**Kick-off: side-entry take-out robot for vertical injection moulding presses**

Our customer leases vertical presses to moulders for insert work. It wants a two-axis servo robot that reaches into the open mould, takes the moulding out and lays the next insert. Units move from press to press and are worked by crews who have never seen them.

Volume is 120 a year. Works cost should stay under EUR 7,000, without the control box.

What it must do:
- Travel 700 mm horizontally and 200 mm vertically, with 5 kg on the arm including the tool.
- Cover the full horizontal travel in 0.7 s and the vertical in 0.6 s. Expect a cycle every 10 s, two shifts a day.
- Pick up at two points that can be lowered separately, 0.5 kg each, on flat faces at least 35 mm across.
- Put an insert back in the same place within 0.2 mm.

What it must fit:
- The press has four M10 threads, 100 mm apart along the direction of entry and 50 mm across.
- Height above that face: 900 mm at most. With the arm withdrawn, nothing may reach more than 600 mm behind the centre of the four threads.
- Mass: 50 kg at most without the control box.
- Existing tools use four M6 screws on an 80 mm square and two 8 mm pins, 80 mm apart on its middle line.
- The customer's control box has two amplifiers for 400 W motors. It runs on single-phase 200 V, 1.1 kVA. Working air pressure is 0.49 MPa.

Safety and use:
- Stops follow IEC 60204-1, category 1. Loss of power must not let an axis fall.
- The press may close only when the arm is proven clear.
- No grease may drip into the mould.
- Crews must not be able to swap the plugs. The robot must be serviceable on the press and lockable for transport.

Processes and suppliers are open.

**Design reasoning**

## What the brief means in loads

The vertical axis lifts everything that travels. I estimate 10.4 kg for the carriage, 7.6 kg for the beam and 2.4 kg for the bare arm. With the 5 kg payload that is 25 kg, or 249 N.

A cycle every 10 s means sizing the moves on rated motor torque and keeping peak torque in reserve. The hardest blow from a drive comes if the horizontal axis runs into its end stop at full speed.

## 700 mm of travel with 600 mm behind

| Question | Taken | Rejected | Why it loses |
|---|---|---|---|
| Horizontal travel | Beam moves 350 mm, arm moves 350 mm on it | One-piece beam | It trails 700 mm behind its rear guide block, 753 mm behind the mounting centre |
| Driving the arm | Belt round the beam's ends | A motor for the arm | Needs a third amplifier; the box has two |
| Lift drive | Belt with 10:1 reducer | Belt straight from the motor | 60 N rated against 249 N of weight |
| Traverse drive | 18:72 belt stage, then pinion and rack | Pinion on the motor | Load inertia about 144 times the rotor's, instead of 9 |
| Column | Aluminium extrusion | The same section in steel | Adds about 8.5 kg and passes 50 kg |

The doubling belt is clamped to the carriage on one run and to the arm on the other. The arm therefore moves twice as far and twice as fast as the beam.

## The lift

The rails need 200 mm of stroke, 182 mm over the blocks and 4 mm of overrun: 386 mm, so they are 400 mm long. The motor lies across the column's top, and the cover ends at 800 mm.

A 24-tooth pulley with 5 mm pitch behind the 10:1 reducer gives 12 mm a motor turn, or 0.6 m/s at 3,000 rpm.

- Rated force: 1.27 N m × 0.9 × 2π / 0.012 m = 598 N. Peak: 1,791 N.
- Need at 5 m/s²: 25.4 kg × 14.8 m/s² = 376 N. The rest serves rotor and friction.
- Reducer torque: 3.8 × 10 × 0.9 = 34 N m against 40 N m.

A jack screw sets the belt to 650 N a run. At the bottom of the stroke a peak upward pull takes 1,791 × 340/990 = 615 N off the slack run. The 35 N left are less than the scatter in setting a belt, so the upward peak must be limited too before release. A peak downward pull would slacken the other run, so the amplifier limits downward drive to rated torque. The reducer's shaft sees at most 1,300 + 1,791 × 710/990 = 2.6 kN against 2.8 kN.

## The traverse, and an insert within 0.2 mm

The pinion has 20 teeth of module 1.5. With the 4:1 belt stage the beam moves 23.6 mm a motor turn. The amplifier caps the motor at 2,000 rpm, which gives 0.79 m/s, and 1.57 m/s at the arm.

The arm's mass counts four times at the beam: 7.6 + 4 × 7.4 = 37 kg, or 41 kg with the rotor. At 10 m/s² on the arm the drive needs 41 × 5 = 205 N, before friction. It gives 305 N rated and 912 N peak.

Play in the rack doubles at the tool. The pinion's bearings therefore sit 0.75 mm off the axis of their housing. Turning the housing 25° moves the pinion 0.3 mm, and the mesh is set to 0.04 mm. Peak tooth load bends the 15 mm journal with 971 N × 18 mm, about 53 MPa.

## Running into the stops

A 31 J absorber with 12 mm stroke stands at each end, and a limit switch trips as it is met. At the motor's full 3,000 rpm the traverse would hold ½ × 41 × 1.18² = 29 J, and pulleys and chain bring this to just under 31 J by estimate. A motor still pushing at its peak force adds 912 N × 0.012 m = 10.9 J, which is too much. Hence the cap at 2,000 rpm: 31 × (2,000/3,000)² + 10.9 = 25 J. The mean force is 25 / 0.012 = 2.1 kN.

Part of it returns through the arm belt, so taking all of it on the column is on the safe side. With the carriage raised, it acts 481 mm above the press. The two rear anchors then take 2.1 × 481 / 118 / 2 = 4.3 kN each, well below an M10 screw's preload. The pedestal's two ribs reach about 60 MPa at the column's top screws.

With the arm out, the beam bends at its front guide block with about 49 N m. That is under 5 MPa in its 30 × 70 mm section, so stiffness matters more than strength.

## Two pick-up points

Each station is an air slide with 20 mm stroke and a 30 mm cup. The slide lifts 18 N at 0.49 MPa. The cup holds 0.08 N/mm² × 707 mm² = 57 N. A moulding weighs 5 N. The outer cup also gives way by 4 mm on a sprung hexagonal stem, which keeps the part's angle.

## Making 120 a year

The cost aim rules out moulds and castings.

| Pieces | Material | Process |
|---|---|---|
| Foot, upright, ribs | S235 | Laser, weld, then machine the seats |
| Covers, drip pan | DC01, powder-coated | Laser, bend; large radii rolled |
| Transport strap | S235, powder-coated red | Laser, bend |
| Column, beam | 6063-T6 | Extrude, saw, mill |
| Tool bar | 6063-T6 | Saw standard slotted profile, mill |
| Carriage plates, slider, arm plate, tray | 6061-T6 | Mill from plate |
| Chain brackets | 5052-H32 | Laser, bend |
| Pinion shaft, rack | 42CrMo4 | Cut teeth, induction-harden |
| Lift and motor pulleys, bearing spacers | 11SMnPb30 | Turn; mill pulley teeth |
| Large pulley | 6061-T6 | Turn, mill teeth |
| Idlers | 6063-T6 | Saw toothed bar, turn the ends |
| Stem, bush | 303 stainless, C360 brass | Turn; mill or broach the hexagon |

Every rail is pushed against a milled edge, so the rails' alignment comes from the machining. Welding comes before machining of the foot and the column's seat.

Motors with brakes, reducer, guides, belts, bearings, absorbers, air slides, valves and cable chains are bought.

## Lines that move and plugs that differ

A closed chain of 58 mm bend radius takes power, signals, earth and air to the carriage. A larger one, near 70 mm, takes eight tubes and two leads to the arm. Power enters by a square socket and signals by a round one, so neither accepts the other's plug.

One switch reports traverse home and another sees the arm itself. The press is released only when both are on, so a broken arm belt cannot give a false "clear".

## Assembly and service

1. Weld, coat and machine the pedestal.
2. Fit rails, stops and transport strap to the column, then dowel it to the upright.
3. Fit reducer, pulley, idler and belt; then carriage and lift motor.
4. Build the beam on the bench and hang it under the carriage.
5. Fit the arm, set the rack's mesh, then fit the traverse motor.
6. Fit board, valves, chains, tool and lines.
7. Tension the belts, set home and fit the covers.

Apart from the far panel, which carries the air regulator and the lift's cable chain, the covers go on last and come off with the robot standing on the press.

A red steel strap is stowed on the column's front by one screw. Turned over, it reaches down to a second screw in the carriage and locks this at mid-height. If it has to carry all the weight, 249 N act across its 34 mm step: 8.5 N m, or about 106 MPa in its 30 × 4 mm section.

A lipped pan runs under the arm's guide and the rack for the beam's whole length. If it ended at the beam's back, it would miss the rack's teeth, which stand up to 14.5 mm further out. It therefore reaches 33 mm past the beam, 3 mm clear of the pedestal's rib and 5.8 mm clear of the column's cover. The carriage's lower cover laps over its edge and catches what the pinion drops beyond it.

## Check against the brief

| Target | Verdict |
|---|---|
| 700 and 200 mm travel | Met |
| 5 kg with tool | Met on drive force; sag at full reach to be tested |
| 0.7 s horizontal | Met by calculation: 0.60 s at the capped speed |
| 0.6 s vertical | Met by calculation: 0.45 s |
| 10 s cycle, two shifts | Wear life to be tested |
| Two points, 0.5 kg, 35 mm faces | Met: 18 N lift, 57 N grip, 30 mm cups |
| 0.2 mm placing | To be tested; rack play gives 0.08 mm |
| 900 mm height | Met: 800 mm |
| 600 mm behind | Met: about 510 mm, at the tube loop |
| 50 kg | 42 kg estimated; to be weighed |
| Press threads, tool face | Met: M10 at 100 × 50 mm; M6 on an 80 mm square, 8 mm pins 80 mm apart |
| Two 400 W amplifiers; air | Met: two 400 W motors; slides and ejectors run on 0.49 MPa |
| 1.1 kVA | To be tested over the cycle |
| Category 1 stop | To be tested with the control box |
| No fall at power loss | Missed if the lift's belt breaks, as its brake holds through the belt; brakes fitted, to be tested |
| Arm proven clear | Two switches fitted; interlock to be tested |
| No grease in the mould | To be tested; the pan runs under the arm's guide and the rack |
| Plugs cannot be swapped | Met at the two outer sockets, one square and one round; the junction board's nine plugs still need coding, "arm clear" above all |
| Service on the press | To be tested |
| Transport lock | The strap holds the carriage's weight, the traverse's brake the beam; jolts on the road are to be worked out for both |
| EUR 7,000 | Not costed; quotes for all pieces are needed before release. Served by one motor for both horizontal stages, sheet and plate without moulds, and idlers from toothed bar |

Weak spots, all still open:
- If the traverse runs into a stop at its capped speed, the arm belt takes 7.4 kg × 51.4 m/s² = 380 N. Of this, 380 × 618/1,200 = 196 N comes off the slack run's preload of 200 N, which leaves nothing for the absorber's peak. The preload must rise, with the idlers' axles reckoned for it, and then be tested. Without the cap the belt would take 860 N. The limit switch must cut the drive.
- The lift's brake holds through the belt. If the belt breaks, the carriage falls to its bumper, so the strap goes on before anyone works below it. Crews new to the robot may forget it, so a spring-closed, air-released clamp on the carriage must grip a lift rail whenever the drive is cut; its room, holding force and price are to be worked out. The model below still lacks this clamp, and isn't released until it has it.
- Against dust there are only the guides' wipers and the lips of bearings and reducer; the wear test must show whether they last.

design.py (build123d, millimetres) builds the pieces and their assembly, and ends with product, the parts list, where each made piece names the folder of its shop programs. Its other words: bodies: what moves as one, the first standing still; joins: how the copies of a body hold; joints: a tree, each at 0 in the pose drawn; stops: copies that meet at the end of a range; loops: pins that close a linkage; couples: gears, screws, belts and cables; springs: their two ends; cables: drawn only; order: each copy with the way it comes from, and how far; show: about six seconds of the product at work; stands: false if it is held, hung or bolted down; mounted: what a wall, door or bench holds; part_of: the larger machine; carries: the load of its use; yearly: how many are made in a year; spec: the ratings, loads, sizes and flows of such a product; drives: what moves each axis; tools: tool points with their payload; unit: two parts of one bought reducer or screw; tolerances: datums, sizes and fits that matter, by piece. Part 1 of 5:

FILE: design.py
"""Two-axis servo take-out robot for vertical injection moulding machines, insert version.

A carriage runs up a column. Under it hangs the beam, which a pinion drives toward the mould; a belt
round the beam's ends, clamped to the carriage on one run and to the arm on the other, doubles that stroke.
x = 0 is the column's rail face, y = 0 its middle; heights count from the foot's underside.
"""

import math
from collections import defaultdict, namedtuple
from contextlib import contextmanager

from build123d import *


X, Y, Z = Vector(1, 0, 0), Vector(0, 1, 0), Vector(0, 0, 1)

LIFT_DOWN, LIFT_UP = 100, 100
BEAM_IN, BEAM_OUT = 195, 155
OVERRUN = 2  # from each end of a stroke to its bumper or shock absorber
SLIDE_STROKE, CUP_STROKE = 20, 4

# Metric screws: pitch, clearance hole, head diameter, counterbore diameter, key; washers: bore, outside, thickness
PITCH = {3: 0.5, 4: 0.7, 5: 0.8, 6: 1, 8: 1.25, 10: 1.5, 11: 1, 14: 1.5}
FINE = (11, 14)
CLEAR = {3: 3.4, 4: 4.5, 5: 5.5, 6: 6.6, 8: 9, 10: 11}
HEAD = {3: 5.5, 4: 7, 5: 8.5, 6: 10, 8: 13, 10: 16}
COUNTERBORE = {3: 6.5, 4: 8, 5: 9.5, 6: 11}
KEY = {3: 2.5, 4: 3, 5: 4, 6: 5, 8: 6, 10: 8}
WASHER = {4: (4.3, 9, 0.8), 5: (5.3, 10, 1), 6: (6.4, 12, 1.6), 8: (8.4, 16, 1.6), 10: (10.5, 20, 2)}
THICK_WASHER, SERRATED_WASHER = {6: (6.4, 17, 3)}, {4: (4.3, 8, 0.8)}
NUT = {4: (7, 3.2), 14: (17, 5)}  # across flats, height
DOWEL = {5: 16, 8: 20}  # diameter: length
EARTH_STUD_L = 10
CLINCH, CLINCH_SHANK = {3: (4.2, 6.3, 1.5), 4: (5.4, 7.9, 2)}, 1.4  # clinch nuts PEM S: hole, outside, height
DRILL_POINT = 118
LEAD_IN = 0.4

# Ball bearings: bore, outside, width, outside of the inner ring
BEARING = {"698": (8, 19, 6, 11.5), "6902": (15, 28, 7, 19.2), "6002": (15, 32, 9, 20.4)}
BEARING_FIT, PIN_FIT = 0.012, 0.02  # by so much a bearing's seat (M7) and the hole that holds a dowel pin are small

# Profile rail guides, to the sizes of THK SSR15XW and SSR20XW
Guide = namedtuple("Guide", "rail_w rail_h height width length holes screw sunk thread nipple")
GUIDE_15 = Guide(15, 12.5, 24, 34, 57, 26, 4, 5.3, 7, 4)
GUIDE_20 = Guide(20, 15.5, 28, 42, 66, 32, 5, 8.5, 8, 6)
RAIL_PITCH, NIPPLE_DROP, NIPPLE_STUD = 60, 5.5, 4
NIPPLE_L = {4: 6, 6: 12}
LAND_H = 2  # of the milled edges that rails and blocks are pushed against

# Toothed belts, HTD 5M. A belt is drawn as its corded back on the pulleys' tips, without its teeth
BELT_PITCH, BELT_BACK, PITCH_LINE, GROOVE_DEPTH, GROOVE_W = 5, 1.5, 0.57, 2.2, 3.3
LIFT_TEETH, SMALL_TEETH, LARGE_TEETH = 24, 18, 72
LIFT_BELT_W, DRIVE_BELT_W, ARM_BELT_W = 25, 12, 15
FLANGE_T, FLANGE_PRESS = 1.5, 0.06
SMALL_SPIGOT, SMALL_FLANGE, LIFT_SPIGOT, LIFT_FLANGE = 22, 33, 31, 43
END_WASHER = (5.5, LIFT_FLANGE, 4)  # on the keyed pulleys; it is the lift pulley's flange too
KEY_W, KEY_SEAT, KEY_HUB = 5, 3, 2.3  # parallel key DIN 6885, 5 x 5
Bumper = namedtuple("Bumper", "d height thread stud")
BUMPERS = {"Bumper": Bumper(12, 10, 5, 6), "Lift bumper": Bumper(18, 16, 6, 8)}
SWITCH_L, SWITCH_W, SWITCH_T, SWITCH_HOLES, SWITCH_GAP = 28, 10, 8, (0, 9), 1.5

# Sheet metal: thickness and inside radius
COVER_T, COVER_R = 1.2, 1.2
BRACKET_T, BRACKET_R = 2, 2
HEAVY_T, HEAVY_R = 3, 4

# Pedestal
FOOT_X, FOOT_W, FOOT_T = (-8, 157), 126, 14
ANCHOR_X, ANCHOR_Y, ANCHOR_L = (39, 139), 25, 30  # four M10
UPRIGHT_W, UPRIGHT_T, PEDESTAL_H = 92, 14, 220
RIB_T, RIB_TOE, RIB_TOP = 8, 150, 53
COLUMN_BOLT_Y, COLUMN_BOLT_Z = 32, (56, 130, 203)

# Column
COLUMN_W, COLUMN_D, COLUMN_Z = 100, 40, (34, 654)
COLUMN_FRONT, COLUMN_BACK, COLUMN_SIDE = 12, 7, 8  # walls
COLUMN_GROOVE_X, COLUMN_GROOVE = -9, 3
LIFT_RAIL_Y, LIFT_RAIL_Z, LIFT_RAIL_L = 35, 227, 400
LIFT_BLOCK_Z = (365, 490)
LOCK_SCREW_Z, STRAP_SCREW_Z = 618, 512  # the transport strap's screws, in the column and in the carriage
STRAP_W, STRAP_T, STRAP_STEP = 30, 4, 20
STOP_W, STOP_T, STOP_H, STOP_SCREW_Y = 34, 19, 20, 10  # the lift's two stop blocks

# Servo motors with a 60 flange: pilot 50, four 5.5 holes on a 70 circle, shaft 14 x 30
MOTOR_SQUARE, MOTOR_FLANGE, MOTOR_PILOT, MOTOR_PCD, MOTOR_SHAFT, MOTOR_SHAFT_L = 60, 8, 50, 70, 14, 30
LIFT_MOTOR_L, TRAVERSE_MOTOR_L = 120, 140
MOTOR_RATED, MOTOR_PEAK, MOTOR_RPM, EFFICIENCY = 1.27, 3.8, 3000, 0.9
TRAVERSE_RPM = 2000  # the amplifier's cap, which keeps a run into the stops within the shock absorbers' 31 J

# Lift drive
LIFT_X, LIFT_Z, LIFT_MOTOR_Y = -28, 690, -55
LIFT_RATIO, REDUCER_D, REDUCER_PILOT, REDUCER_PCD, REDUCER_NOSE, REDUCER_SHAFT = 10, 60, 40, 52, 12, 16
MOUNT_T, MOUNT_W, MOUNT_Z, MOUNT_SCREW_Z = 10, 52, (590, 718), (600, 620, 640)
LIFT_BELT_Y, LIFT_IDLER_Z = 65, 255
LIFT_PULLEY_L, LIFT_IDLER_L = 27, 29
TENSION_W, TENSION_Z, TENSION_SLOT_Z, TENSION_TRAVEL, LIFT_SOCKET, LIFT_SOCKET_DEPTH = 32, (225, 318), (288, 308), 3, 16, 3.5
JACK_X, JACK_Z, JACK_SCREW_X = (-36, -14), (191, 219), -20
LIFT_CLAMP_Z, LIFT_CLAMP_L, LIFT_CLAMP_W, LIFT_CLAMP_HOLES, LIFT_PLATE_T = 450, 40, 40, (30, 32), 6
BELT_ARM, BELT_ARM_T, BELT_ARM_SCREWS, BELT_ARM_PINS = 45, 6, 14, 34  # a length of equal angle, as long as wide
VANE_X, VANE_Z, VANE_T, VANE_SCREW_Z = (7.5, 18), (482, 577), 4, (490, 516)
LIMIT_DOG_X, LIMIT_DOG_Z, LIMIT_DOG_SCREW_Z = (-8, 16), (415, 451), (434, 445)
LIFT_SWITCH_Z, LIFT_LIMIT_AT = 665, (-4.5, 301)

# Covers of the column
HEIGHT, HOOD_X, COVER_Y = 800, 19, 50
COVER_BACK, COVER_BULGE, COVER_STEP_Z, COVER_TOP_R, COVER_FOOT_R = -190, -215, (260, 285), 90, 50
COVER_FRONT, COVER_END = -46, -160
MOTOR_NOTCH_X, MOTOR_NOTCH_Z = (-62, 5), 731
WINDOW_X, WINDOW_Z = -72, (500, 614)
COVER_SCREWS = ((-61, 51), (-61, 450), (-78, 635))
COVER_BRACKET_H, COVER_BRACKET_L = 32, 48
BELT_COVER_X, BELT_COVER_Y, BELT_COVER_Z = (-70, 23), 100, 225
BELT_COVER_POST_Z = (400, 560)
TAB_L, TAB_W, TAB_H, TAB_HOLE, TAB_SCREWS, TAB_Z = 66, 16, 16, 8, (40, 60), 644
ABSORBER_X, ABSORBER_Y, ABSORBER_Z, ABSORBER_HOLES = -62, -42, 590, 33
UPSTAND_X, UPSTAND_H, SOCKET_X, SOCKET_WINDOW = (-159, -92), 118, -126, (-152, -100, 46, 140)
POWER_Z, POWER_CUT, POWER_HOLES, SIGNAL_Z, SIGNAL_D, SIGNAL_HOLES, SOCKET_FLANGE, SOCKET_BACK = 122, 22, 34, 72, 35, 36.5, 2.5, 14
EARTH_X, EARTH_Y = range(-150, -69, 20), -30  # the row of earth studs
GROMMET_D, BUNDLE_D, GROMMET_AT = 26, 19.5, (-165, 500)
REGULATOR_AT = (-140, 620)

# Carriage
BACK_T, BACK_W, BACK_Z = 12, 106, (330, 525)
STOP_BAR_Z = (359, 395)
DECK_Z, DECK_T, DECK_X, DECK_Y = 411, 15, (19, 195), (-160, 123)
DECK_SCREW_Y = (44, 32)  # through the back plate into the deck's edge, clear of the motor post's thread
GUSSET_T, GUSSET_L, GUSSET_H = 10, 114, 79
DECK_BAR_W, DECK_BAR_H = 12, 13
CARRIAGE_CLAMP_X, CLAMP_L, CLAMP_W, CLAMP_T, CLAMP_HOLES = 100, 50, 32, 5, (30, 24)
CARRIAGE_CLAMP_T, CLAMP_LIP_T, CLAMP_LIP_H, CLAMP_SCREWS = 12, 18.5, 30.5, 38
DRIVE_COVER_Y, DRIVE_COVER_R, DRIVE_SEAM_Z, DRIVE_COVER_H, COVER_CORNER = -103, 30, 420, 65, 4
DRIVE_SCREW_Y, DRIVE_SCREW_Z = -35, (415, 432)
LOWER_COVER_Y, LOWER_COVER_Z = -60, 330  # it laps over the drip pan's edge
VALVE_COVER_X, VALVE_TAB_X, VALVE_POST = (4, 151), 30, (60, -111)
MANIFOLD_AT, VALVE_PITCH, VALVE_H = (76, -135), 10.5, 32
EJECTOR_X, EJECTOR_Y, EJECTOR_L, EJECTOR_H = 138, (-148, -132), 40, 22
BOARD_AT, BOARD_SIZE, BOARD_T, BOARD_POST, BOARD_EDGE = (145, 5), (37, 100), 1.6, 8, 4
TRAVERSE_SWITCHES = {"home": (178, -59, Y), "in limit": (158, -59, Y), "out limit": (71, -66, -X)}  # middle, and the lead's way
LOOP_WALL_Y, LOOP_FOOT_X, LOOP_FOOT_W, LOOP_WALL_Z, LOOP_TIE_X, LOOP_TIE_Z = 119, (40, 84), 22, (366, 488), (-40, 20), 441

# Traverse drive: a belt stage of 18 to 72, then a pinion on the beam's rack, 23.6 mm a motor turn.
# With the rated load that is 9 times the rotor's inertia. Pinion and rack each have BACKLASH.
MODULE, PINION_TEETH, PINION_X, PINION_W, BACKLASH = 1.5, 20, 110, 17, 0.02
HOUSING_D, HOUSING_Z, HOUSING_FLANGE, HOUSING_FLANGE_T, HOUSING_PCD = 40, (388, 445), 62, 6, 51
ECCENTRIC, HOUSING_SWING = 0.75, 25  # turning the housing by so many degrees moves the pinion 0.3 in or out
LARGE_HUB_D, LARGE_HUB, LARGE_FACE, LARGE_RECESS, DRIVE_BELT_Z = 35, 24, 14, 6, 470
MOTOR_HUB_D, MOTOR_HUB = 34, 10
TRAVERSE_MOTOR_AT, TRAVERSE_MOTOR_Z, MOTOR_PLATE_T = (95, 46), 496, 10
MOTOR_POSTS, POST_D = ((-39, -23), (-39, 23), (39, 23)), 16  # from the motor's axis

# Beam
BEAM_X, END_T = (-161, 433), 3
BEAM_Y, BEAM_W, BEAM_Z = -105, 30, (313, 383)
BEAM_TOP, BEAM_FRONT, BEAM_FLOOR, LEDGE_W, LEDGE_T, SHOULDER_H = 10, 12, 7, 10, 8, 3  # walls
BEAM_RAIL_X, BEAM_RAIL_L, BEAM_BLOCK_X = -135, 540, (69, 150)
ARM_RAIL_X, ARM_RAIL_L, ARM_RAIL_Z, ARM_RAIL_SUNK, ARM_BLOCK_X = -122, 517, 342, 3.5, (116, 197)
RACK_H, RACK_W, RACK_Z, RACK_SCREW_X = 14.5, 15, 367, range(-145, 411, 92)
DOG_X, DOG_L = (378, -100), 40
ARM_DOG_Y, ARM_DOG_L, ARM_DOG_SCREW_Z, ARM_SWITCH_X = (-187, -174), 41, (356, 370), 70
END_Y, END_Z, END_NOTCH, END_SCREW_Z = (-190, -77), (312, 399), (-145, 346), (359, 389)
GREASE_HOLE = (-133, 342, 15)
KEEPER_L, KEEPER_W, KEEPER_H = 26, 20, 14
IDLER_X, IDLER_Y, IDLER_Z, IDLER_L, IDLER_COLLAR = (-141, 414), -155, 367, 19, 3
IDLER_BLOCK_L, IDLER_BLOCK_T, IDLER_BLOCK_H, IDLER_SHELF, IDLER_SOCKET = 30, 7, 31, 16, 11
IDLER_SLOT_X, IDLER_SLOT_Z, IDLER_TRAVEL = 8, 342, 2.5
TONGUE_Z, TONGUE_W, TONGUE_H, TONGUE_WAY_L = 357, 6, 2.5, 42  # each idler block runs in a groove of the beam
BEAM_STOP_L, BEAM_STOP_W, BEAM_STOP_Z, BEAM_STOP_SUNK, BEAM_STOP_SCREWS = 28, 21.5, (360.5, 390.5), 3.5, (16, 367)
SHOCK_Y, SHOCK_Z, SHOCK_D, SHOCK_L, SHOCK_STROKE, SHOCK_CAP = -129, 381, 14, 58, 12, 3  # a hydraulic shock absorber in each beam stop
NUT_RELIEF_W, NUT_RELIEF_SUNK = 10, 1.5  # in the beam, beside each shock absorber's lock nut
PAN_Y, PAN_BACK_Y, PAN_LIP, PAN_SCREW = -143, -57, 8, (-104, (-150, 135, 420))

SLIDER_X, SLIDER_Z, SLIDER_CLAMP_X, SLIDER_NOSE, SLIDER_LIP = (96, 217), (322, 360), 155, (231, 342), 4
ARM_SCREW_X, ARM_SCREW_Y, ARM_PIN_X, ARM_PIN_Y = (160, 200, 224), -162, (155, 226), -152
TOWER_T, TOWER_GROOVE_L, SLIDER_RELIEF = 12, 25, 1.5  # the belt clamp on the slider
ARM_PLATE_X, ARM_W, ARM_PLATE_T = (150, 280), 98, 15
TOOL_X, TOOL_Y, TOOL_HOLES, TOOL_PIN = 230, -196, 80, 8
TRAY_X, TRAY_Y, TRAY_T, TRAY_STEP = 12, -250, 16, (212, 3)
FITTING_BAR_X, FITTING_BAR, FITTING_BAR_Z = (74, 267), 16, 319
VACUUM_PORT_X, AIR_PORT_X, TOOL_SOCKET_X, TOOL_SOCKET_THREAD = (85, 106), range(155, 241, 17), 257, 11

# Closed cable chains. screws: an end piece's, from its pin and from the middle; pad: 1 if these go toward the outside of the loop, -1 toward the inside;
# bend, stops: degrees a link, in the loop and between its stops; start, heading: the first pin, and the way from it; straight: links before the loop
Chain = namedtuple("Chain", "height width wall pin screws pad links bend stops start heading straight")
ARM_CHAIN = Chain(36, 56, 2.5, 12, (32, 12), 1, 19, 25, (-2, 29), Vector(152, -222, 495.5), 180, 5.6)
LIFT_CHAIN = Chain(20, 48, 2, 7, (27, 11), -1, 9, 30, (-2, 34), Vector(-200, 80, 362), 270, 2.15)  # radius 58
CHAIN_PITCH, CHAIN_END_L, CHAIN_PAD = 30, 45, 1.5
LIFT_BRACKET_L, LIFT_BRACKET_H = 36, 32
CHAIN_BRACKET_X, CHAIN_BRACKET_SCREW_X, CHAIN_BRACKET_HOLE = (152, 203), (163, 189), (176, 465)

# Tool
TOOL_PLATE_L, TOOL_PLATE_W, TOOL_PLATE_T = 100, 96, 9
BAR_X, BAR_W, BAR_H, BAR_CORE = (188, 548), 40, 20, 4.2  # 20 x 40 profile with 6 mm slots
SLOT_W, SLOT_LIP, SLOT_DEPTH = 6, 1.8, 6.5
CHEEK_X, CHEEK_T, CHEEK_SCREW_X, CHEEK_TOP_X = (174, 321), 8, (198, 248, 312), (186, 222, 272)
STATION_X = (421.5, 495.5)
TUBE_WINDOW, TUBE_WINDOW_W, TUBE_WINDOW_R = (-34, -6), 9, 3.5  # from a station
TUBE_ENTRY_X, TUBE_ENTRY_W = (335, 375), 5
SLIDE_MOUNT_X, SLIDE_MOUNT_T, SLIDE_NUT_X = (-22, 41), 4, -14
SLIDE_BODY, TABLE_X, TABLE_W, TABLE_Z, SLIDE_PORT_Z = (13, 30, 41), 17.5, 26, (-74, -22), (-8, -33)
CUP_X, CUP_D, CUP_H, CUP_SEAT_Z = 20, 30, 17, 202  # CUP_X: from the table's face
CUP_BRACKET_TOP, CUP_BRACKET_T, CUP_BRACKET_L, CUP_TOE_Z, OUTER_TOE_T = 242, 8, 31, 213, 6
BUSH_D, BUSH_FLANGE, BUSH_FLANGE_T, STEM_FLATS, STEM_COLLAR_T = 11, 13, 4, 7, 1.5  # the stem is a hexagon, so the cup keeps a part's angle
SPRING_D, SPRING_WIRE, SPRING_COILS, SPRING_FREE = 11, 0.7, 3, 14


def tip_radius(teeth):
    return teeth * BELT_PITCH / math.tau - PITCH_LINE


# Sizes that follow
SIDE_Y = COLUMN_W / 2
LIFT_RUN_X = LIFT_X + tip_radius(LIFT_TEETH)  # toothed side of the lift belt's front run
BACK_X = GUIDE_15.height
DECK_TOP = DECK_Z + DECK_T
BOX_TOP = DECK_TOP + DRIVE_COVER_H + COVER_T
LAND_W, LAND_Z = 2 * LIFT_RAIL_Y - GUIDE_15.rail_w, PEDESTAL_H + 1
STOP_Z = (STOP_BAR_Z[0] - BUMPERS["Lift bumper"].height - LIFT_DOWN - OVERRUN - STOP_H, STOP_BAR_Z[1] + BUMPERS["Lift bumper"].height + LIFT_UP + OVERRUN)
BEAM_L = BEAM_X[1] - BEAM_X[0]
BEAM_FACE_Y, BEAM_BACK_Y = BEAM_Y - BEAM_W / 2, BEAM_Y + BEAM_W / 2
RACK_PITCH_Y = BEAM_BACK_Y + RACK_H - MODULE
PINION_Y = RACK_PITCH_Y + MODULE * PINION_TEETH / 2
PINION_Z = RACK_Z + (RACK_W - PINION_W) / 2
PINION_SHAFT_L = HOUSING_Z[1] + LARGE_HUB + LARGE_FACE - LARGE_RECESS - 0.5 - PINION_Z
POST_L = TRAVERSE_MOTOR_Z - MOTOR_PLATE_T - DECK_TOP
MOTOR_PULLEY_FACE = DRIVE_BELT_W + 1
MOTOR_PULLEY_L = FLANGE_T + MOTOR_PULLEY_FACE + MOTOR_HUB
ARM_BELT_Z = IDLER_Z + IDLER_L / 2
BEAM_COVER_TOP = IDLER_Z + IDLER_L + WASHER[5][2] + 10 + COVER_T  # it lies on a spacer at each idler
INNER_RUN_Y, OUTER_RUN_Y = IDLER_Y + tip_radius(SMALL_TEETH), IDLER_Y - tip_radius(SMALL_TEETH)
ARM_RAIL_Y = BEAM_FACE_Y + ARM_RAIL_SUNK
SLIDER_Y = ARM_RAIL_Y - GUIDE_15.height
SLIDER_T = SLIDER_Y - OUTER_RUN_Y
TOWER_H = ARM_BELT_Z + CLAMP_W / 2 - SLIDER_Z[0]
BEAM_STOP_X = [CARRIAGE_CLAMP_X + way * (CLAMP_L / 2 + stroke + OVERRUN + SHOCK_STROKE + BEAM_STOP_L / 2) for way, stroke in ((-1, BEAM_OUT), (1, BEAM_IN))]
ARM_DOG_Z = SLIDER_Z[0] + TRAY_T - TRAY_STEP[1] + SWITCH_T + SWITCH_GAP
TOOL_FACE_Z = SLIDER_Z[0] - ARM_PLATE_T
BAR_Z = TOOL_FACE_Z - TOOL_PLATE_T - BAR_H / 2
SLIDE_Z = BAR_Z - BAR_H / 2 - SLIDE_MOUNT_T
SPRING_L = CUP_TOE_Z - CUP_SEAT_Z - STEM_COLLAR_T
STEM_L = CUP_TOE_Z + OUTER_TOE_T + BUSH_FLANGE_T - CUP_SEAT_Z


def chain_headings(chain, straight, bend):
    """Of the fixed end, each link and the moving end, when so many links lie before the loop."""
    return [chain.heading + min(max(k - straight, 0) * bend, 180) for k in range(chain.links + 2)]


def chain_pins(chain, headings):
    """Each pin's place, and the way in which the chain goes on from it."""
    pins, at = [], chain.start
    for angle in map(math.radians, headings[1:]):
        pins.append((at, Vector(math.cos(angle), 0, math.sin(angle))))
        at = at + pins[-1][1] * CHAIN_PITCH
    return pins


def chain_bends(chain, moved=0):
    """The angle at each pin when the moving end has gone so far."""
    straight, bend = chain.straight, chain.bend
    end, way = chain_pins(chain, chain_headings(chain, straight, bend))[-1]
    across = end - chain.start - way * (end - chain.start).dot(way)
    for _ in range(20):
        headings = chain_headings(chain, straight, bend)
        miss = end + way * moved - chain_pins(chain, headings)[-1][0]
        straight, bend = straight - miss.dot(way) / (2 * CHAIN_PITCH), bend * (1 - miss.dot(across) / across.dot(across))
    return [b - a for a, b in zip(headings, headings[1:])]


ARM_PINS, LIFT_PINS = [chain_pins(chain, chain_headings(chain, chain.straight, chain.bend)) for chain in (ARM_CHAIN, LIFT_CHAIN)]
CHAIN_START, CHAIN_END, LIFT_END = ARM_CHAIN.start, ARM_PINS[-1][0], LIFT_PINS[-1][0]
CHAIN_BRACKET_Z = CHAIN_START.Z + ARM_CHAIN.height / 2 + CHAIN_PAD
LIFT_BRACKET_X, LOOP_FLANGE_X = LIFT_CHAIN.start.X + LIFT_CHAIN.height / 2 + CHAIN_PAD, LIFT_END.X - LIFT_CHAIN.height / 2 - CHAIN_PAD


# ---------------------------------------------------------------- sketches and features

def level(z=0):
    """A sketch plane with x and y on it, looking up."""
    return Plane.XY.offset(z)


def front(y=0):
    """A sketch plane with x and z on it, looking toward -y."""
    return Plane.XZ.offset(-y)


def side(x=0):
    """A sketch plane with y and z on it, looking toward +x."""
    return Plane.YZ.offset(x)


def outline(plane, *corners):
    """A closed sketch through corners (u, v), or (u, v, radius) where one is rounded."""
    if sum(a[0] * b[1] - b[0] * a[1] for a, b in zip(corners, corners[1:] + corners[:1])) < 0:
        corners = corners[::-1]
    points, ends, arcs = [Vector(c[0], c[1]) for c in corners], [], []
    for k, (corner, at) in enumerate(zip(corners, points)):
        before, after = (points[k - 1] - at).normalized(), (points[(k + 1) % len(points)] - at).normalized()
        radius, half = corner[2] if len(corner) > 2 else 0, math.acos(max(before.dot(after), -1)) / 2
        ends.append((at + before * radius / math.tan(half), at + after * radius / math.tan(half)))
        arcs.append(radius and Edge.make_three_point_arc(ends[-1][0], at + (before + after).normalized() * radius * (1 / math.sin(half) - 1), ends[-1][1]))
    edges = []
    for k, arc in enumerate(arcs):
        start, end = ends[k][1], ends[(k + 1) % len(ends)][0]
        edges += [arc] * bool(arc) + ([Edge.make_line(start, end)] if (end - start).length > 1e-6 else [])
    return plane * Face(Wire(edges))


def rectangle(plane, u0, u1, v0, v1, radius=0):
    return outline(plane, (u0, v0, radius), (u1, v0, radius), (u1, v1, radius), (u0, v1, radius))


def disc(plane, diameter, u=0, v=0):
    return plane * Face(Wire.make_circle(diameter / 2, Plane((u, v, 0))))


def slot(plane, width, u0, v0, u1, v1):
    """A slot with round ends between two centres that lie along u or along v."""
    return rectangle(plane, u0 - width / 2, u1 + width / 2, v0 - width / 2, v1 + width / 2, width / 2)


def hexagon(plane, flats):
    return outline(plane, *polar(flats / math.cos(math.pi / 6), 6, 0))


def polar(diameter, count=4, start=45):
    """Points on a circle."""
    angles = [math.radians(start + 360 * k / count) for k in range(count)]
    return [(diameter / 2 * math.cos(a), diameter / 2 * math.sin(a)) for a in angles]


def both(half):
    return -half, half


def bent(plane, thickness, radius, *path):
    """The section of a bent sheet. path is one skin, with the metal on its left; a corner may have an inside radius of its own."""
    points = [Vector(c[0], c[1]) for c in path]
    lefts = [Z.cross((b - a).normalized()) for a, b in zip(points, points[1:])]
    skin, other = [], []
    for corner, at, a, b in zip(path, points, lefts[:1] + lefts, lefts + lefts[-1:]):
        inside, turn = corner[2] if len(corner) > 2 else radius, a.cross(b).Z
        radii = (0, 0) if abs(turn) < 1e-9 else (inside + thickness, inside) if turn > 0 else (inside, inside + thickness)
        across = at + (a + b) * thickness / (1 + a.dot(b))
        skin.append((at.X, at.Y, radii[0]))
        other.append((across.X, across.Y, radii[1]))
    return outline(plane, *skin, *other[::-1])


def turned(*profile):
    """Half the section of a round piece, from (diameter, z), to revolve about z."""
    return outline(front(), *[(d / 2, *rest) for d, *rest in profile])


def sleeve(bore, diameter, z0, z1):
    return turned((bore, z0), (diameter, z0), (diameter, z1), (bore, z1))


def pulley_teeth(plane, teeth):
    """The outline of an HTD 5M pulley."""
    tip, corners = tip_radius(teeth), []
    mouth = GROOVE_W / 2 + 0.1
    groove = ((math.sqrt(tip**2 - mouth**2), mouth, 0.45), (tip - GROOVE_DEPTH, GROOVE_W / 2 - 0.03, 1.55))
    for c, s in polar(2, teeth, 180 / teeth):
        for u, v, radius in [(u, -v, radius) for u, v, radius in groove] + list(groove[::-1]):
            corners.append((u * c - v * s, u * s + v * c, radius))
    return outline(plane, *corners)


def belt_loop(centres, first, second):
    """The face inside a belt that lies round two circles, the first about the origin and the second on the x axis."""
    c = (first - second) / centres
    s = math.sqrt(1 - c * c)
    a, b = [(first * c, way * first * s) for way in both(1)], [(centres + second * c, way * second * s) for way in both(1)]
    return Face(Wire([Edge.make_three_point_arc(a[1], (-first, 0), a[0]), Edge.make_line(a[0], b[0]),
                      Edge.make_three_point_arc(b[0], (centres + second, 0), b[1]), Edge.make_line(b[1], a[1])]))


def clamp_grooves(length):
    """The middles of the grooves that take a belt's teeth."""
    count = round(length / BELT_PITCH) - 1
    return [(k - (count - 1) / 2) * BELT_PITCH for k in range(count)]


def groove_section(plane, u, v, into):
    """One groove of a belt clamp, from the face at v; into is 1 or -1."""
    half, floor = 1.5, v + into * GROOVE_DEPTH
    return outline(plane, (u - half, v), (u - half, floor, half), (u + half, floor, half), (u + half, v))


# Every hole for a screw, stud or pin is listed once, where the robot is put together below.
# d: finished diameter; kind: plain, drilled (never cut by laser), tapped, reamed; head: diameter and depth of a counterbore, or of a countersink if cone
Bore = namedtuple("Bore", "at way d depth kind blind head cone")
BORES = defaultdict(list)


def pilot(hole):
    """Diameter and full depth of the first drill."""
    if hole.kind == "tapped":
        return round(hole.d - PITCH[hole.d], 1), hole.depth + 3 * PITCH[hole.d] * hole.blind
    return (round(hole.d - (0.1 if hole.d < 6 else 0.2), 1), hole.depth + hole.blind) if hole.kind == "reamed" else (hole.d, hole.depth)


def point_of(diameter):
    return diameter / 2 / math.tan(math.radians(DRILL_POINT / 2))


def drill(piece):
    """Cuts the piece's listed holes into the part that is being built."""
    tools = []
    for hole in BORES[piece]:
        mouth = [(hole.d, 0)] if not hole.head else [(hole.head[0], 0), *[hole.head] * (not hole.cone), (hole.d, hole.head[1])]
        core, deep = pilot(hole)
        floor = [(core, hole.depth), (core, deep)] * (deep > hole.depth) + [(0, deep + point_of(core) * hole.blind)]
        tool = Solid.revolve(turned((0, 0), *mouth, (hole.d, hole.depth), *floor), 360, Axis.Z)
        tools.append(tool.moved(Location(Plane(hole.at, z_dir=hole.way))))
    if tools:
        add(tools, mode=Mode.SUBTRACT)


# ---------------------------------------------------------------- pedestal and column

def make_foot():
    with BuildPart() as part:
        extrude(rectangle(level(), *FOOT_X, *both(FOOT_W / 2), 2), FOOT_T)
        drill("Foot")
    return part.part


def make_upright():
    with BuildPart() as part:
        extrude(rectangle(side(), *both(UPRIGHT_W / 2), 0, PEDESTAL_H - FOOT_T), UPRIGHT_T)
        drill("Upright")
    return part.part


def make_rib():
    """It stands 1 back from the upright's milled face."""
    height = PEDESTAL_H - FOOT_T
    with BuildPart() as part:
        extrude(outline(front(), (1, 0), (RIB_TOE, 0), (RIB_TOE, 3), (RIB_TOP, height, 3), (1, height)), RIB_T)
    return part.part


def column_section():
    """Both rails are pushed against the land between them."""
    cell = SIDE_Y - COLUMN_SIDE
    with BuildSketch() as section:
        add(rectangle(level(), -COLUMN_D, 0, *both(SIDE_Y), 1))
        add(rectangle(level(), 0, LAND_H, *both(LAND_W / 2)))
        for y0, y1 in ((-cell, -22), both(14), (22, cell)):  # three cells
            add(rectangle(level(), COLUMN_BACK - COLUMN_D, -COLUMN_FRONT, y0, y1, 2), mode=Mode.SUBTRACT)
        for y in both(SIDE_Y):
            add(slot(level(), COLUMN_GROOVE, COLUMN_GROOVE_X, y - 1, COLUMN_GROOVE_X, y + 1), mode=Mode.SUBTRACT)
    return section.sketch


def make_column():
    with BuildPart() as part:
        extrude(column_section(), COLUMN_Z[1] - COLUMN_Z[0])
        extrude(rectangle(level(), 0, LAND_H, *both(SIDE_Y)), LAND_Z - COLUMN_Z[0], mode=Mode.SUBTRACT)  # the upright's seat
        drill("Column")
    return part.part


def make_stop_block():
    return bar("Stop block", level(), STOP_T, STOP_W, STOP_H)


def make_transport_strap():
    """From its screw in the column, stowed with the long leg up. Turned over, that leg lies on the carriage's front."""
    out, reach = BACK_X + BACK_T - LAND_H, LOCK_SCREW_Z - STRAP_SCREW_Z
    with BuildPart() as part:
        extrude(bent(front(STRAP_W / 2), STRAP_T, STRAP_T, (out, reach + 12), (out, STRAP_STEP), (0, STRAP_STEP), (0, -12)), STRAP_W)
        drill("Transport strap")
    return part.part


def make_connector_plate():
    """The floor of the rear cover, with an upstand for the two sockets."""
    (x0, x1), power, signal = UPSTAND_X, *[z - COLUMN_Z[0] + BRACKET_T for z in (POWER_Z, SIGNAL_Z)]
    with BuildPart() as part:
        extrude(outline(level(), (x0, -SIDE_Y, 2), (-1, -SIDE_Y, 2), (-1, SIDE_Y, 2), (x1 + 3, SIDE_Y), (x1 + 3, SIDE_Y - 7), (x0, SIDE_Y - 7)), BRACKET_T)
        extrude(bent(side(x0), BRACKET_T, BRACKET_R, (0, 0), (SIDE_Y, 0), (SIDE_Y, UPSTAND_H)), x1 - x0)
        extrude(rectangle(front(SIDE_Y), *[SOCKET_X + x for x in both(POWER_CUT / 2)], *[power + z for z in both(POWER_CUT / 2)], 1), BRACKET_T, mode=Mode.SUBTRACT)
        extrude(disc(front(SIDE_Y), SIGNAL_D + 0.5, SOCKET_X, signal), BRACKET_T, mode=Mode.SUBTRACT)
        drill("Connector plate")
    return part.part


def make_cover_bracket():
    with BuildPart() as part:
        extrude(bent(level(-COVER_BRACKET_H / 2), BRACKET_T, BRACKET_R, (-COVER_BRACKET_L, -COVER_Y), (0, -COVER_Y), (0, COVER_Y), (-COVER_BRACKET_L, COVER_Y)), COVER_BRACKET_H)
        drill("Cover bracket")
    return part.part


def make_absorber_bracket():
    """It also closes the window of the rear cover."""
    with BuildPart() as part:
        extrude(bent(level(), BRACKET_T, BRACKET_R, (-42, 0), (0, 0), (0, 24)), WINDOW_Z[1] - WINDOW_Z[0])
        drill("Absorber bracket")
    return part.part


def cover_edge():
    """The outside of the rear cover, from the hood's lip over the top and down the back; inside radii."""
    return [(HOOD_X, COLUMN_Z[1]), (HOOD_X, HEIGHT, 4), (COVER_BACK, HEIGHT, COVER_TOP_R - COVER_T), (COVER_BACK, COVER_STEP_Z[1], COVER_R),
            (COVER_BULGE, COVER_STEP_Z[0], COVER_R), (COVER_BULGE, COLUMN_Z[0], COVER_FOOT_R - COVER_T), (COVER_END, COLUMN_Z[0])]


def panel_edge():
    return [(c[0], c[1], c[2] + COVER_T) if len(c) > 2 else c for c in cover_edge()[:-1]]


def make_cover_band():
    with BuildPart() as part:
        extrude(bent(front(COVER_Y), COVER_T, COVER_R, *cover_edge()), 2 * COVER_Y)
        drill("Cover band")
    return part.part


def make_near_panel():
    (back, lip), (low, high) = MOTOR_NOTCH_X, WINDOW_Z
    with BuildPart() as part:
        extrude(outline(front(), *panel_edge(), (COVER_FRONT, COLUMN_Z[0], 2), (COVER_FRONT, low, 2), (WINDOW_X, low, 1), (WINDOW_X, high, 1), (back, high, 1),
                        (back, MOTOR_NOTCH_Z, 1), (lip, MOTOR_NOTCH_Z, 1), (lip, COLUMN_Z[1], 1)), COVER_T)
        drill("Near panel")
    return part.part


def make_far_panel():
    back, lip, low, high = LIFT_X - MOUNT_W / 2 - 2, LIFT_X + MOUNT_W / 2 + SWITCH_T + 2, MOUNT_Z[0] - 18, MOUNT_Z[1] + 2  # round the reducer's mount and its switch
    with BuildPart() as part:
        extrude(outline(front(), *panel_edge(), (COVER_FRONT, COLUMN_Z[0], 2), (COVER_FRONT, low, 2), (back, low, 1), (back, high, 1), (lip, high, 1), (lip, COLUMN_Z[1], 1)), COVER_T)
        extrude([disc(front(), GROMMET_D, *GROMMET_AT), rectangle(front(), *SOCKET_WINDOW, 3)], COVER_T, mode=Mode.SUBTRACT)
        drill("Far panel")
    return part.part


def make_belt_cover():
    """Its front flange stops short of the column, to let the belt arm through."""
    (x0, x1), height, bend = BELT_COVER_X, HEIGHT - BELT_COVER_Z, COVER_T + COVER_R
    near = COVER_Y + COVER_T + 1 - BELT_COVER_Y
    with BuildPart() as part:
        extrude(bent(level(), COVER_T, COVER_R, (x1, near + BELT_ARM_T + 2), (x1, COVER_T), (x0, COVER_T), (x0, near)), height - bend - 0.5)
        extrude(bent(side(x0 + bend + 0.5), COVER_T, COVER_R, (COVER_T, 0), (COVER_T, height), (near, height)), x1 - x0 - 2 * bend - 1)
        drill("Belt cover")
    return part.part


def make_lift_chain_bracket():
    """From its corner on the far panel."""
    reach = LIFT_CHAIN.start.Y + LIFT_CHAIN.width / 2 - COVER_Y - COVER_T
    with BuildPart() as part:
        extrude(bent(level(-LIFT_BRACKET_H / 2), HEAVY_T, HEAVY_R, (0, reach), (0, 0), (LIFT_BRACKET_L, 0)), LIFT_BRACKET_H)
        drill("Lift chain bracket")
    return part.part


def make_cover_tab():
    with BuildPart() as part:
        extrude(bent(front(TAB_W / 2), BRACKET_T, BRACKET_R, (-TAB_L, 0), (0, 0), (0, TAB_H)), TAB_W)
        drill("Cover tab")
    return part.part


# ---------------------------------------------------------------- lift drive

def make_reducer_mount():
    """About the reducer's axis; the bore is its pilot."""
    with BuildPart() as part:
        extrude(rectangle(front(), *both(MOUNT_W / 2), MOUNT_Z[0] - LIFT_Z, MOUNT_Z[1] - LIFT_Z), -MOUNT_T)
        extrude(disc(front(), REDUCER_PILOT), -MOUNT_T, mode=Mode.SUBTRACT)
        drill("Reducer mount")
    return part.part


def keyway(bore, z0, z1):
    extrude(rectangle(level(z0), 0, bore / 2 + KEY_HUB, *both(KEY_W / 2)), z1 - z0, mode=Mode.SUBTRACT)


def lead_in(bore):
    return [(bore + 2 * LEAD_IN, 0), (bore, LEAD_IN)]


def shaft_bore(bore, length):
    revolve(turned((0, 0), *lead_in(bore), *[(d, length - z) for d, z in lead_in(bore)[::-1]], (0, length)), Axis.Z, mode=Mode.SUBTRACT)


def make_lift_pulley():
    with BuildPart() as part:
        extrude(pulley_teeth(level(), LIFT_TEETH), LIFT_PULLEY_L)
        shaft_bore(REDUCER_SHAFT, LIFT_PULLEY_L)
        keyway(REDUCER_SHAFT, 0, LIFT_PULLEY_L)
    return part.part


def seat_profile(bearing):
    _, outside, width, _ = BEARING[bearing]
    return [*lead_in(outside - BEARING_FIT), (outside - BEARING_FIT, width), (outside - 3, width)]


def bearing_seats(bearing, length, x=0):
    """A seat at each end, with a shoulder between that touches the outer rings only."""
    half = seat_profile(bearing)
    revolve(Pos(x, 0) * turned((0, 0), *half, *[(d, length - z) for d, z in half[::-1]], (0, length)), Axis((x, 0, 0), Z), mode=Mode.SUBTRACT)


def idler(teeth, spigot, length, bearing):
    with BuildPart() as part:
        extrude(disc(level(), spigot + FLANGE_PRESS), length)
        extrude(pulley_teeth(level(FLANGE_T), teeth), length - 2 * FLANGE_T)
        bearing_seats(bearing, length)
    return part.part


def ring(bore, diameter, length):
    with BuildPart() as part:
        revolve(sleeve(bore, diameter, 0, length), Axis.Z)
    return part.part


def spacer_sizes(bearing, length):
    """Between the inner rings of two bearings that span length."""
    bore, _, width, inner = BEARING[bearing]
    return bore + 0.2, math.floor(inner - 0.5), length - 2 * width


def make_lift_idler():
    return idler(LIFT_TEETH, LIFT_SPIGOT, LIFT_IDLER_L, "6902")


def make_lift_flange():
    return ring(LIFT_SPIGOT, LIFT_FLANGE, FLANGE_T)


def make_lift_spacer():
    return ring(*spacer_sizes("6902", LIFT_IDLER_L))


def make_end_washer():
    return ring(*END_WASHER)


def axle_profile(bearing, spigot, spigot_l, length, flange=None):
    """From the face that it stands on: spigot below, then collar and journal, which ends 0.5 inside the last ring."""
    bore, _, _, inner = BEARING[bearing]
    collar, top = math.floor(inner - 0.5), IDLER_COLLAR + length - 0.5
    foot = [(flange, 0), (flange, IDLER_COLLAR - 1), (collar, IDLER_COLLAR - 1)] if flange else [(collar, 0)]
    return [(spigot - 2 * LEAD_IN, -spigot_l), (spigot, LEAD_IN - spigot_l), (spigot, 0), *foot, (collar, IDLER_COLLAR), (bore, IDLER_COLLAR), (bore, top - LEAD_IN), (bore - 2 * LEAD_IN, top)]


LIFT_AXLE = axle_profile("6902", LIFT_SOCKET - 0.05, LIFT_SOCKET_DEPTH - 0.5, LIFT_IDLER_L, LIFT_SOCKET + 10)  # a screw draws its flange onto the plate
ARM_AXLE = axle_profile("698", 7.98, IDLER_SOCKET - 0.5, IDLER_L)  # drawn into its block by a screw


def axle(piece, profile):
    with BuildPart() as part:
        revolve(turned((0, profile[0][1]), *profile, (0, profile[-1][1])), Axis.Z)
        drill(piece)
    return part.part


def make_lift_axle():
    return axle("Lift axle", LIFT_AXLE)


def tension_slots():
    return [slot(front(), CLEAR[6], 0, z - LIFT_IDLER_Z - TENSION_TRAVEL, 0, z - LIFT_IDLER_Z + TENSION_TRAVEL) for z in TENSION_SLOT_Z]


def make_tension_plate():
    """About the idler's axis."""
    with BuildPart() as part:
        extrude(rectangle(front(), *both(TENSION_W / 2), *[z - LIFT_IDLER_Z for z in TENSION_Z]), -MOUNT_T)
        extrude(disc(front(MOUNT_T), LIFT_SOCKET), LIFT_SOCKET_DEPTH, mode=Mode.SUBTRACT)
        extrude(tension_slots(), -MOUNT_T, mode=Mode.SUBTRACT)
        drill("Tension plate")
    return part.part


def bar(piece, plane, width, height, length):
    """A length of flat bar, about its middle line, with its holes."""
    with BuildPart() as part:
        extrude(rectangle(plane, *both(width / 2), *both(height / 2)), length)
        drill(piece)
    return part.part


def make_jack_block():
    return bar("Jack block", level(), JACK_X[1] - JACK_X[0], MOUNT_T, JACK_Z[1] - JACK_Z[0])


def make_belt_arm():
    """From its corner. One leg is pinned to the carriage, and the belt's back lies on the other."""
    leg, wall = BELT_ARM, BELT_ARM_T
    with BuildPart() as part:
        extrude(outline(level(-leg / 2), (0, 0), (leg, 0), (leg, wall), (wall, wall), (wall, leg), (0, leg)), leg)
        drill("Belt arm")
    return part.part


def make_vane():
    """Its rear edge works the lift's upper switch."""
    (x0, x1), (z0, z1), edge = VANE_X, VANE_Z, BACK_X + BACK_T
    with BuildPart() as part:
        extrude(outline(front(), (x0, z0, 2), (edge, z0, 2), (edge, BACK_Z[1], 2), (x1, BACK_Z[1], 3), (x1, z1, 1), (x0 + 4, z1), (x0, z1 - 9)), -VANE_T)
        drill("Vane")
    return part.part


def make_limit_dog():
    """Its toe works the lift's lower switch."""
    (x0, x1), (z0, z1), toe = LIMIT_DOG_X, LIMIT_DOG_Z, LIFT_CLAMP_Z - BELT_ARM / 2 - 1
    with BuildPart() as part:
        extrude(outline(front(), (x0, z0, 1), (x1, z0, 2), (x1, z1, 2), (1, z1, 2), (1, toe, 2), (x0, toe, 1)), -HEAVY_T)
        drill("Limit dog")
    return part.part


def belt_plate(piece, length, width, thickness):
    """The belt runs along x; its teeth lie in the grooves of the top face, z = 0."""
    with BuildPart() as part:
        extrude(rectangle(level(), *both(length / 2), *both(width / 2)), -thickness)
        extrude([groove_section(front(width / 2), x, 0, -1) for x in clamp_grooves(length)], width, mode=Mode.SUBTRACT)
        drill(piece)
    return part.part


def make_lift_belt_plate():
    return belt_plate("Lift belt plate", LIFT_CLAMP_L, LIFT_CLAMP_W, LIFT_PLATE_T)


# ---------------------------------------------------------------- carriage

def make_back_plate():
    """The near rail's blocks are pushed against its land; the far rail's find their own place."""
    block, height = LIFT_RAIL_Y - GUIDE_15.width / 2, BACK_Z[1] - BACK_Z[0]
    with BuildPart() as part:
        extrude(rectangle(side(), *both(BACK_W / 2), 0, height), BACK_T)
        extrude(rectangle(side(), -block, block - 1, 0, height), -LAND_H)
        drill("Back plate")
    return part.part


def make_stop_bar():
    return bar("Stop bar", level(), STOP_T, STOP_W, STOP_BAR_Z[1] - STOP_BAR_Z[0])


def make_gusset():
    with BuildPart() as part:
        extrude(outline(front(GUSSET_T / 2), (0, 0), (GUSSET_L, 0), (GUSSET_L, -16), (22, -GUSSET_H), (0, -GUSSET_H)), GUSSET_T)
        drill("Gusset")
    return part.part


def make_deck():
    (x0, x1), (y0, y1), notch = DECK_X, DECK_Y, -BACK_W / 2 - 10
    with BuildPart() as part:
        extrude(outline(level(), (x0, y0), (x1, y0), (x1, y1, 2), (BACK_X + BACK_T, y1), (BACK_X + BACK_T, notch, 9), (x0, notch)), DECK_T)
        extrude(disc(level(), HOUSING_D, PINION_X + ECCENTRIC, PINION_Y), DECK_T, mode=Mode.SUBTRACT)
        drill("Deck")
    return part.part


def make_deck_bar():
    return bar("Deck bar", front(), DECK_BAR_W, DECK_BAR_H, DECK_Y[1] - DECK_Y[0])


def make_carriage_clamp():
    """From the foot of the face that the belt lies on. The shock absorbers meet the ends of its lip."""
    height = DECK_Z - ARM_BELT_Z + CLAMP_W / 2
    with BuildPart() as part:
        extrude(outline(side(-CLAMP_L / 2), (0, 0), (CLAMP_LIP_T, 0), (CLAMP_LIP_T, CLAMP_LIP_H), (CARRIAGE_CLAMP_T, CLAMP_LIP_H), (CARRIAGE_CLAMP_T, height), (0, height)), CLAMP_L)
        drill("Carriage clamp")
    return part.part


def make_belt_plate():
    return belt_plate("Belt plate", CLAMP_L, CLAMP_W, CLAMP_T)


def make_pinion_housing():
    """About its fit in the deck. The bearings lie off that axis, so turning it under its screws sets the rack's mesh."""
    length = HOUSING_Z[1] - HOUSING_Z[0]
    with BuildSketch(level(DECK_TOP - HOUSING_Z[0])) as slots:
        for angle in range(45, 360, 90):
            SlotArc(Edge.make_circle(HOUSING_PCD / 2, start_angle=angle - HOUSING_SWING, end_angle=angle + HOUSING_SWING), CLEAR[5])
    with BuildPart() as part:
        revolve(turned((0, 0), *HOUSING_PROFILE, (0, length)), Axis.Z)
        bearing_seats("6002", length, -ECCENTRIC)
        extrude(slots.sketch, HOUSING_FLANGE_T, dir=Z, mode=Mode.SUBTRACT)
        drill("Pinion housing")
    return part.part


HOUSING_PROFILE = [(d, z - HOUSING_Z[0]) for d, z in (
    (HOUSING_D - 1.03, HOUSING_Z[0]), (HOUSING_D - 0.03, HOUSING_Z[0] + 0.5), (HOUSING_D - 0.03, DECK_TOP), (HOUSING_FLANGE, DECK_TOP), (HOUSING_FLANGE, DECK_TOP + HOUSING_FLANGE_T),
    (HOUSING_D, DECK_TOP + HOUSING_FLANGE_T), (HOUSING_D, HOUSING_Z[1] - 0.5), (HOUSING_D - 1, HOUSING_Z[1]))]
PINION_PROFILE = [(MODULE * (PINION_TEETH + 2), 0), (MODULE * (PINION_TEETH + 2), PINION_W), (21, PINION_W), (19, PINION_W + 1), (19, HOUSING_Z[0] - PINION_Z), (BEARING["6002"][0], HOUSING_Z[0] - PINION_Z),
                  (BEARING["6002"][0], PINION_SHAFT_L - LEAD_IN), (BEARING["6002"][0] - 2 * LEAD_IN, PINION_SHAFT_L)]
PINION_KEY_L, PINION_KEY_Z = 28, HOUSING_Z[1] + 16 - PINION_Z


def tooth_gaps():
    """The gaps between the pinion's involute teeth, 20 degrees."""
    pitch, pressure = MODULE * PINION_TEETH / 2, math.radians(20)
    base, root, tip = pitch * math.cos(pressure), pitch - 1.25 * MODULE, pitch + MODULE + 0.2
    involute = lambda angle: math.tan(angle) - angle
    half = lambda r: (math.pi * MODULE / 2 + BACKLASH) / (2 * pitch) - involute(pressure) + involute(math.acos(min(base / r, 1)))
    flanks = [[Vector(r * math.cos(half(r)), way * r * math.sin(half(r))) for r in (base + (tip - base) * (k / 6) ** 1.5 for k in range(7))] for way in both(1)]
    roots = [Vector(root, way * (base * math.sin(half(base)) - 0.12)) for way in both(1)]
    gap = Face(Wire([Edge.make_line(*roots), *[Edge.make_line(r, f[0]) for r, f in zip(roots, flanks)], *[Edge.make_spline(f) for f in flanks], Edge.make_line(flanks[0][-1], flanks[1][-1])]))
    return [gap.rotate(Axis.Z, 360 * (k + 0.5) / PINION_TEETH) for k in range(PINION_TEETH)]


def key_seat(diameter, z, length):
    extrude(slot(side(diameter / 2 - KEY_SEAT), KEY_W, 0, z - (length - KEY_W) / 2, 0, z + (length - KEY_W) / 2), KEY_W, mode=Mode.SUBTRACT)


def make_pinion_shaft():
    with BuildPart() as part:
        revolve(turned((0, 0), *PINION_PROFILE, (0, PINION_SHAFT_L)), Axis.Z)
        extrude(tooth_gaps(), PINION_W, dir=Z, mode=Mode.SUBTRACT)
        key_seat(BEARING["6002"][0], PINION_KEY_Z, PINION_KEY_L)
        drill("Pinion shaft")
    return part.part


def make_pinion_spacer():
    return ring(*spacer_sizes("6002", HOUSING_Z[1] - HOUSING_Z[0]))


LARGE_HUB_PROFILE = [(20, 0), (20, 1), (LARGE_HUB_D, 1), (LARGE_HUB_D, LARGE_HUB)]  # the boss bears on the inner ring only
LARGE_RECESS_D = 96


def make_large_pulley():
    top = LARGE_HUB + LARGE_FACE
    with BuildPart() as part:
        revolve(turned((0, 0), *LARGE_HUB_PROFILE, (0, LARGE_HUB)), Axis.Z)
        extrude(pulley_teeth(level(LARGE_HUB), LARGE_TEETH), LARGE_FACE)
        extrude(disc(level(top), LARGE_RECESS_D), -LARGE_RECESS, mode=Mode.SUBTRACT)
        shaft_bore(BEARING["6002"][0], top - LARGE_RECESS)
        keyway(BEARING["6002"][0], 0, top)
        drill("Large pulley")
    return part.part

def make_motor_pulley():
    """Its hub is the upper flange; the lower one is pressed on."""
    with BuildPart() as part:
        extrude(disc(level(), SMALL_SPIGOT + FLANGE_PRESS), FLANGE_T)
        extrude(pulley_teeth(level(FLANGE_T), SMALL_TEETH), MOTOR_PULLEY_FACE)
        extrude(disc(level(MOTOR_PULLEY_L), MOTOR_HUB_D), -MOTOR_HUB)
        shaft_bore(MOTOR_SHAFT, MOTOR_PULLEY_L)
        keyway(MOTOR_SHAFT, 0, MOTOR_PULLEY_L)
        drill("Motor pulley")
    return part.part


def make_small_flange():
    return ring(SMALL_SPIGOT, SMALL_FLANGE, FLANGE_T)


def make_motor_plate():
    """About the motor's axis; it slides on its posts to tension the belt."""
    with BuildPart() as part:
        extrude(outline(level(), (-47, -33, 4), (31, -33, 4), (31, 13, 5.5), (47, 13, 4), (47, 33, 4), (-47, 33, 4)), -MOTOR_PLATE_T)
        extrude(disc(level(), MOTOR_PILOT), -MOTOR_PLATE_T, mode=Mode.SUBTRACT)
        for x, y in MOTOR_POSTS:
            extrude(slot(level(), CLEAR[6], x, y - 2, x, y + 2), -MOTOR_PLATE_T, mode=Mode.SUBTRACT)
        drill("Motor plate")
    return part.part


def make_motor_post():
    return ring(CLEAR[6], POST_D, POST_L)


def make_drive_cover():
    """From the deck's top face. It slides on toward the column, round the motor."""
    face, top, (motor_x, motor_y) = DECK_X[1] + COVER_T, BOX_TOP - DECK_TOP, TRAVERSE_MOTOR_AT
    with BuildPart() as part:
        extrude(bent(front(DECK_Y[1]), COVER_T, DRIVE_COVER_R - COVER_T, (face, DRIVE_SEAM_Z + 0.4 - DECK_TOP), (face, top), (VALVE_COVER_X[0] + 2, top)), DECK_Y[1] - DRIVE_COVER_Y)
        extrude(rectangle(level(top), -10, BACK_X + BACK_T + 2, -BACK_W / 2 - 5, DECK_Y[1] + 10, 2), -COVER_T, mode=Mode.SUBTRACT)
        extrude(rectangle(level(top), 0, motor_x + 50, motor_y - 36, motor_y + 36, 4), -COVER_T, mode=Mode.SUBTRACT)
        fillet(part.edges().filter_by(Axis.X).group_by(Axis.Z)[0].sort_by(Axis.Y)[0], COVER_CORNER)
        drill("Drive cover")
    return part.part


def make_drive_cover_end():
    x0, x1, low, top = BACK_X + BACK_T + 2, DECK_X[1] + COVER_T, DRIVE_SEAM_Z + 0.4 - DECK_TOP, BOX_TOP - DECK_TOP
    with BuildPart() as part:
        extrude(outline(front(), (x0, low, 2), (x1, low), (x1, top, DRIVE_COVER_R), (x0, top)), -COVER_T)
        drill("Drive cover end")
    return part.part


def make_lower_cover():
    """From its outer corner."""
    length, width, height = DECK_X[1] - BACK_X - BACK_T - 2, DECK_Y[1] + COVER_T - LOWER_COVER_Y, DRIVE_SEAM_Z - 0.4 - LOWER_COVER_Z
    gap = COVER_T + COVER_R + 0.5
    with BuildPart() as part:
        extrude(bent(front(-gap), COVER_T, COVER_R, (-length, 0), (0, 0), (0, height)), width - gap)
        extrude(bent(level(gap), COVER_T, COVER_R, (0, -width), (0, 0), (-length, 0)), height - gap)
        drill("Lower cover")
    return part.part


def make_valve_cover():
    """From its upper outer corner."""
    length, height, depth = VALVE_COVER_X[1] - VALVE_COVER_X[0], BOX_TOP - DRIVE_SEAM_Z - 1, DRIVE_COVER_Y - DECK_Y[0]
    gap = COVER_T + COVER_R + 0.5
    with BuildPart() as part:
        extrude(bent(side(gap), COVER_T, COVER_R, (depth, 0), (0, 0), (0, -height)), length - gap)
        extrude(bent(level(-height), COVER_T, COVER_R, (0, depth + 45), (0, 0), (length, 0)), height - gap)
        fillet(part.edges().filter_by(Axis.Y).group_by(Axis.Z)[0].sort_by(Axis.X)[-1], COVER_CORNER)
        drill("Valve cover")
    return part.part


def make_loop_bracket():
    """It holds the lift chain's moving end, and its wall leads the cables past the belt cover onto the deck."""
    (x0, x1), (low, high), edge = LOOP_FOOT_X, [z - DECK_TOP for z in LOOP_WALL_Z], LOOP_WALL_Y + HEAVY_T
    flat, over = LOOP_FLANGE_X + HEAVY_R + 12, HEAVY_T + HEAVY_R + 1
    with BuildPart() as part:
        extrude(bent(level(low), HEAVY_T, HEAVY_R, (LOOP_FLANGE_X, LIFT_CHAIN.start.Y - LIFT_CHAIN.width / 2 + 2), (LOOP_FLANGE_X, LOOP_WALL_Y), (x1, LOOP_WALL_Y)), high - low)
        extrude(outline(front(edge), (flat, low), (x1, low), (x1, over), (0, over, 10)), HEAVY_T, mode=Mode.SUBTRACT)
        extrude(outline(side(LOOP_FLANGE_X), (0, low + 30), (LOOP_WALL_Y - HEAVY_R - 12, high), (0, high)), -HEAVY_T, mode=Mode.SUBTRACT)
        extrude(bent(side(x0), HEAVY_T, HEAVY_R, (edge - LOOP_FOOT_W, 0), (edge, 0), (edge, high)), x1 - x0)
        extrude([slot(front(edge), 4, x - 2, LOOP_TIE_Z - DECK_TOP, x + 2, LOOP_TIE_Z - DECK_TOP) for x in LOOP_TIE_X], HEAVY_T, mode=Mode.SUBTRACT)
        drill("Loop bracket")
    return part.part


def make_chain_bracket():
    """From the lower edge of the deck's front face."""
    top, reach = CHAIN_BRACKET_Z + HEAVY_T - DECK_Z, CHAIN_START.Y - ARM_CHAIN.width / 2 - 2 - DECK_Y[0]
    with BuildPart() as part:
        extrude(bent(side(), HEAVY_T, HEAVY_R, (0, 0), (0, top), (reach, top)), CHAIN_BRACKET_X[1] - CHAIN_BRACKET_X[0])
        fillet(part.edges().filter_by(Axis.Y).group_by(Axis.Z)[0], 2)
        drill("Chain bracket")
    return part.part


def make_junction_board():
    with BuildPart() as part:
        extrude(rectangle(level(), 0, BOARD_SIZE[0], 0, BOARD_SIZE[1]), BOARD_T)
        drill("Junction board")
    return part.part
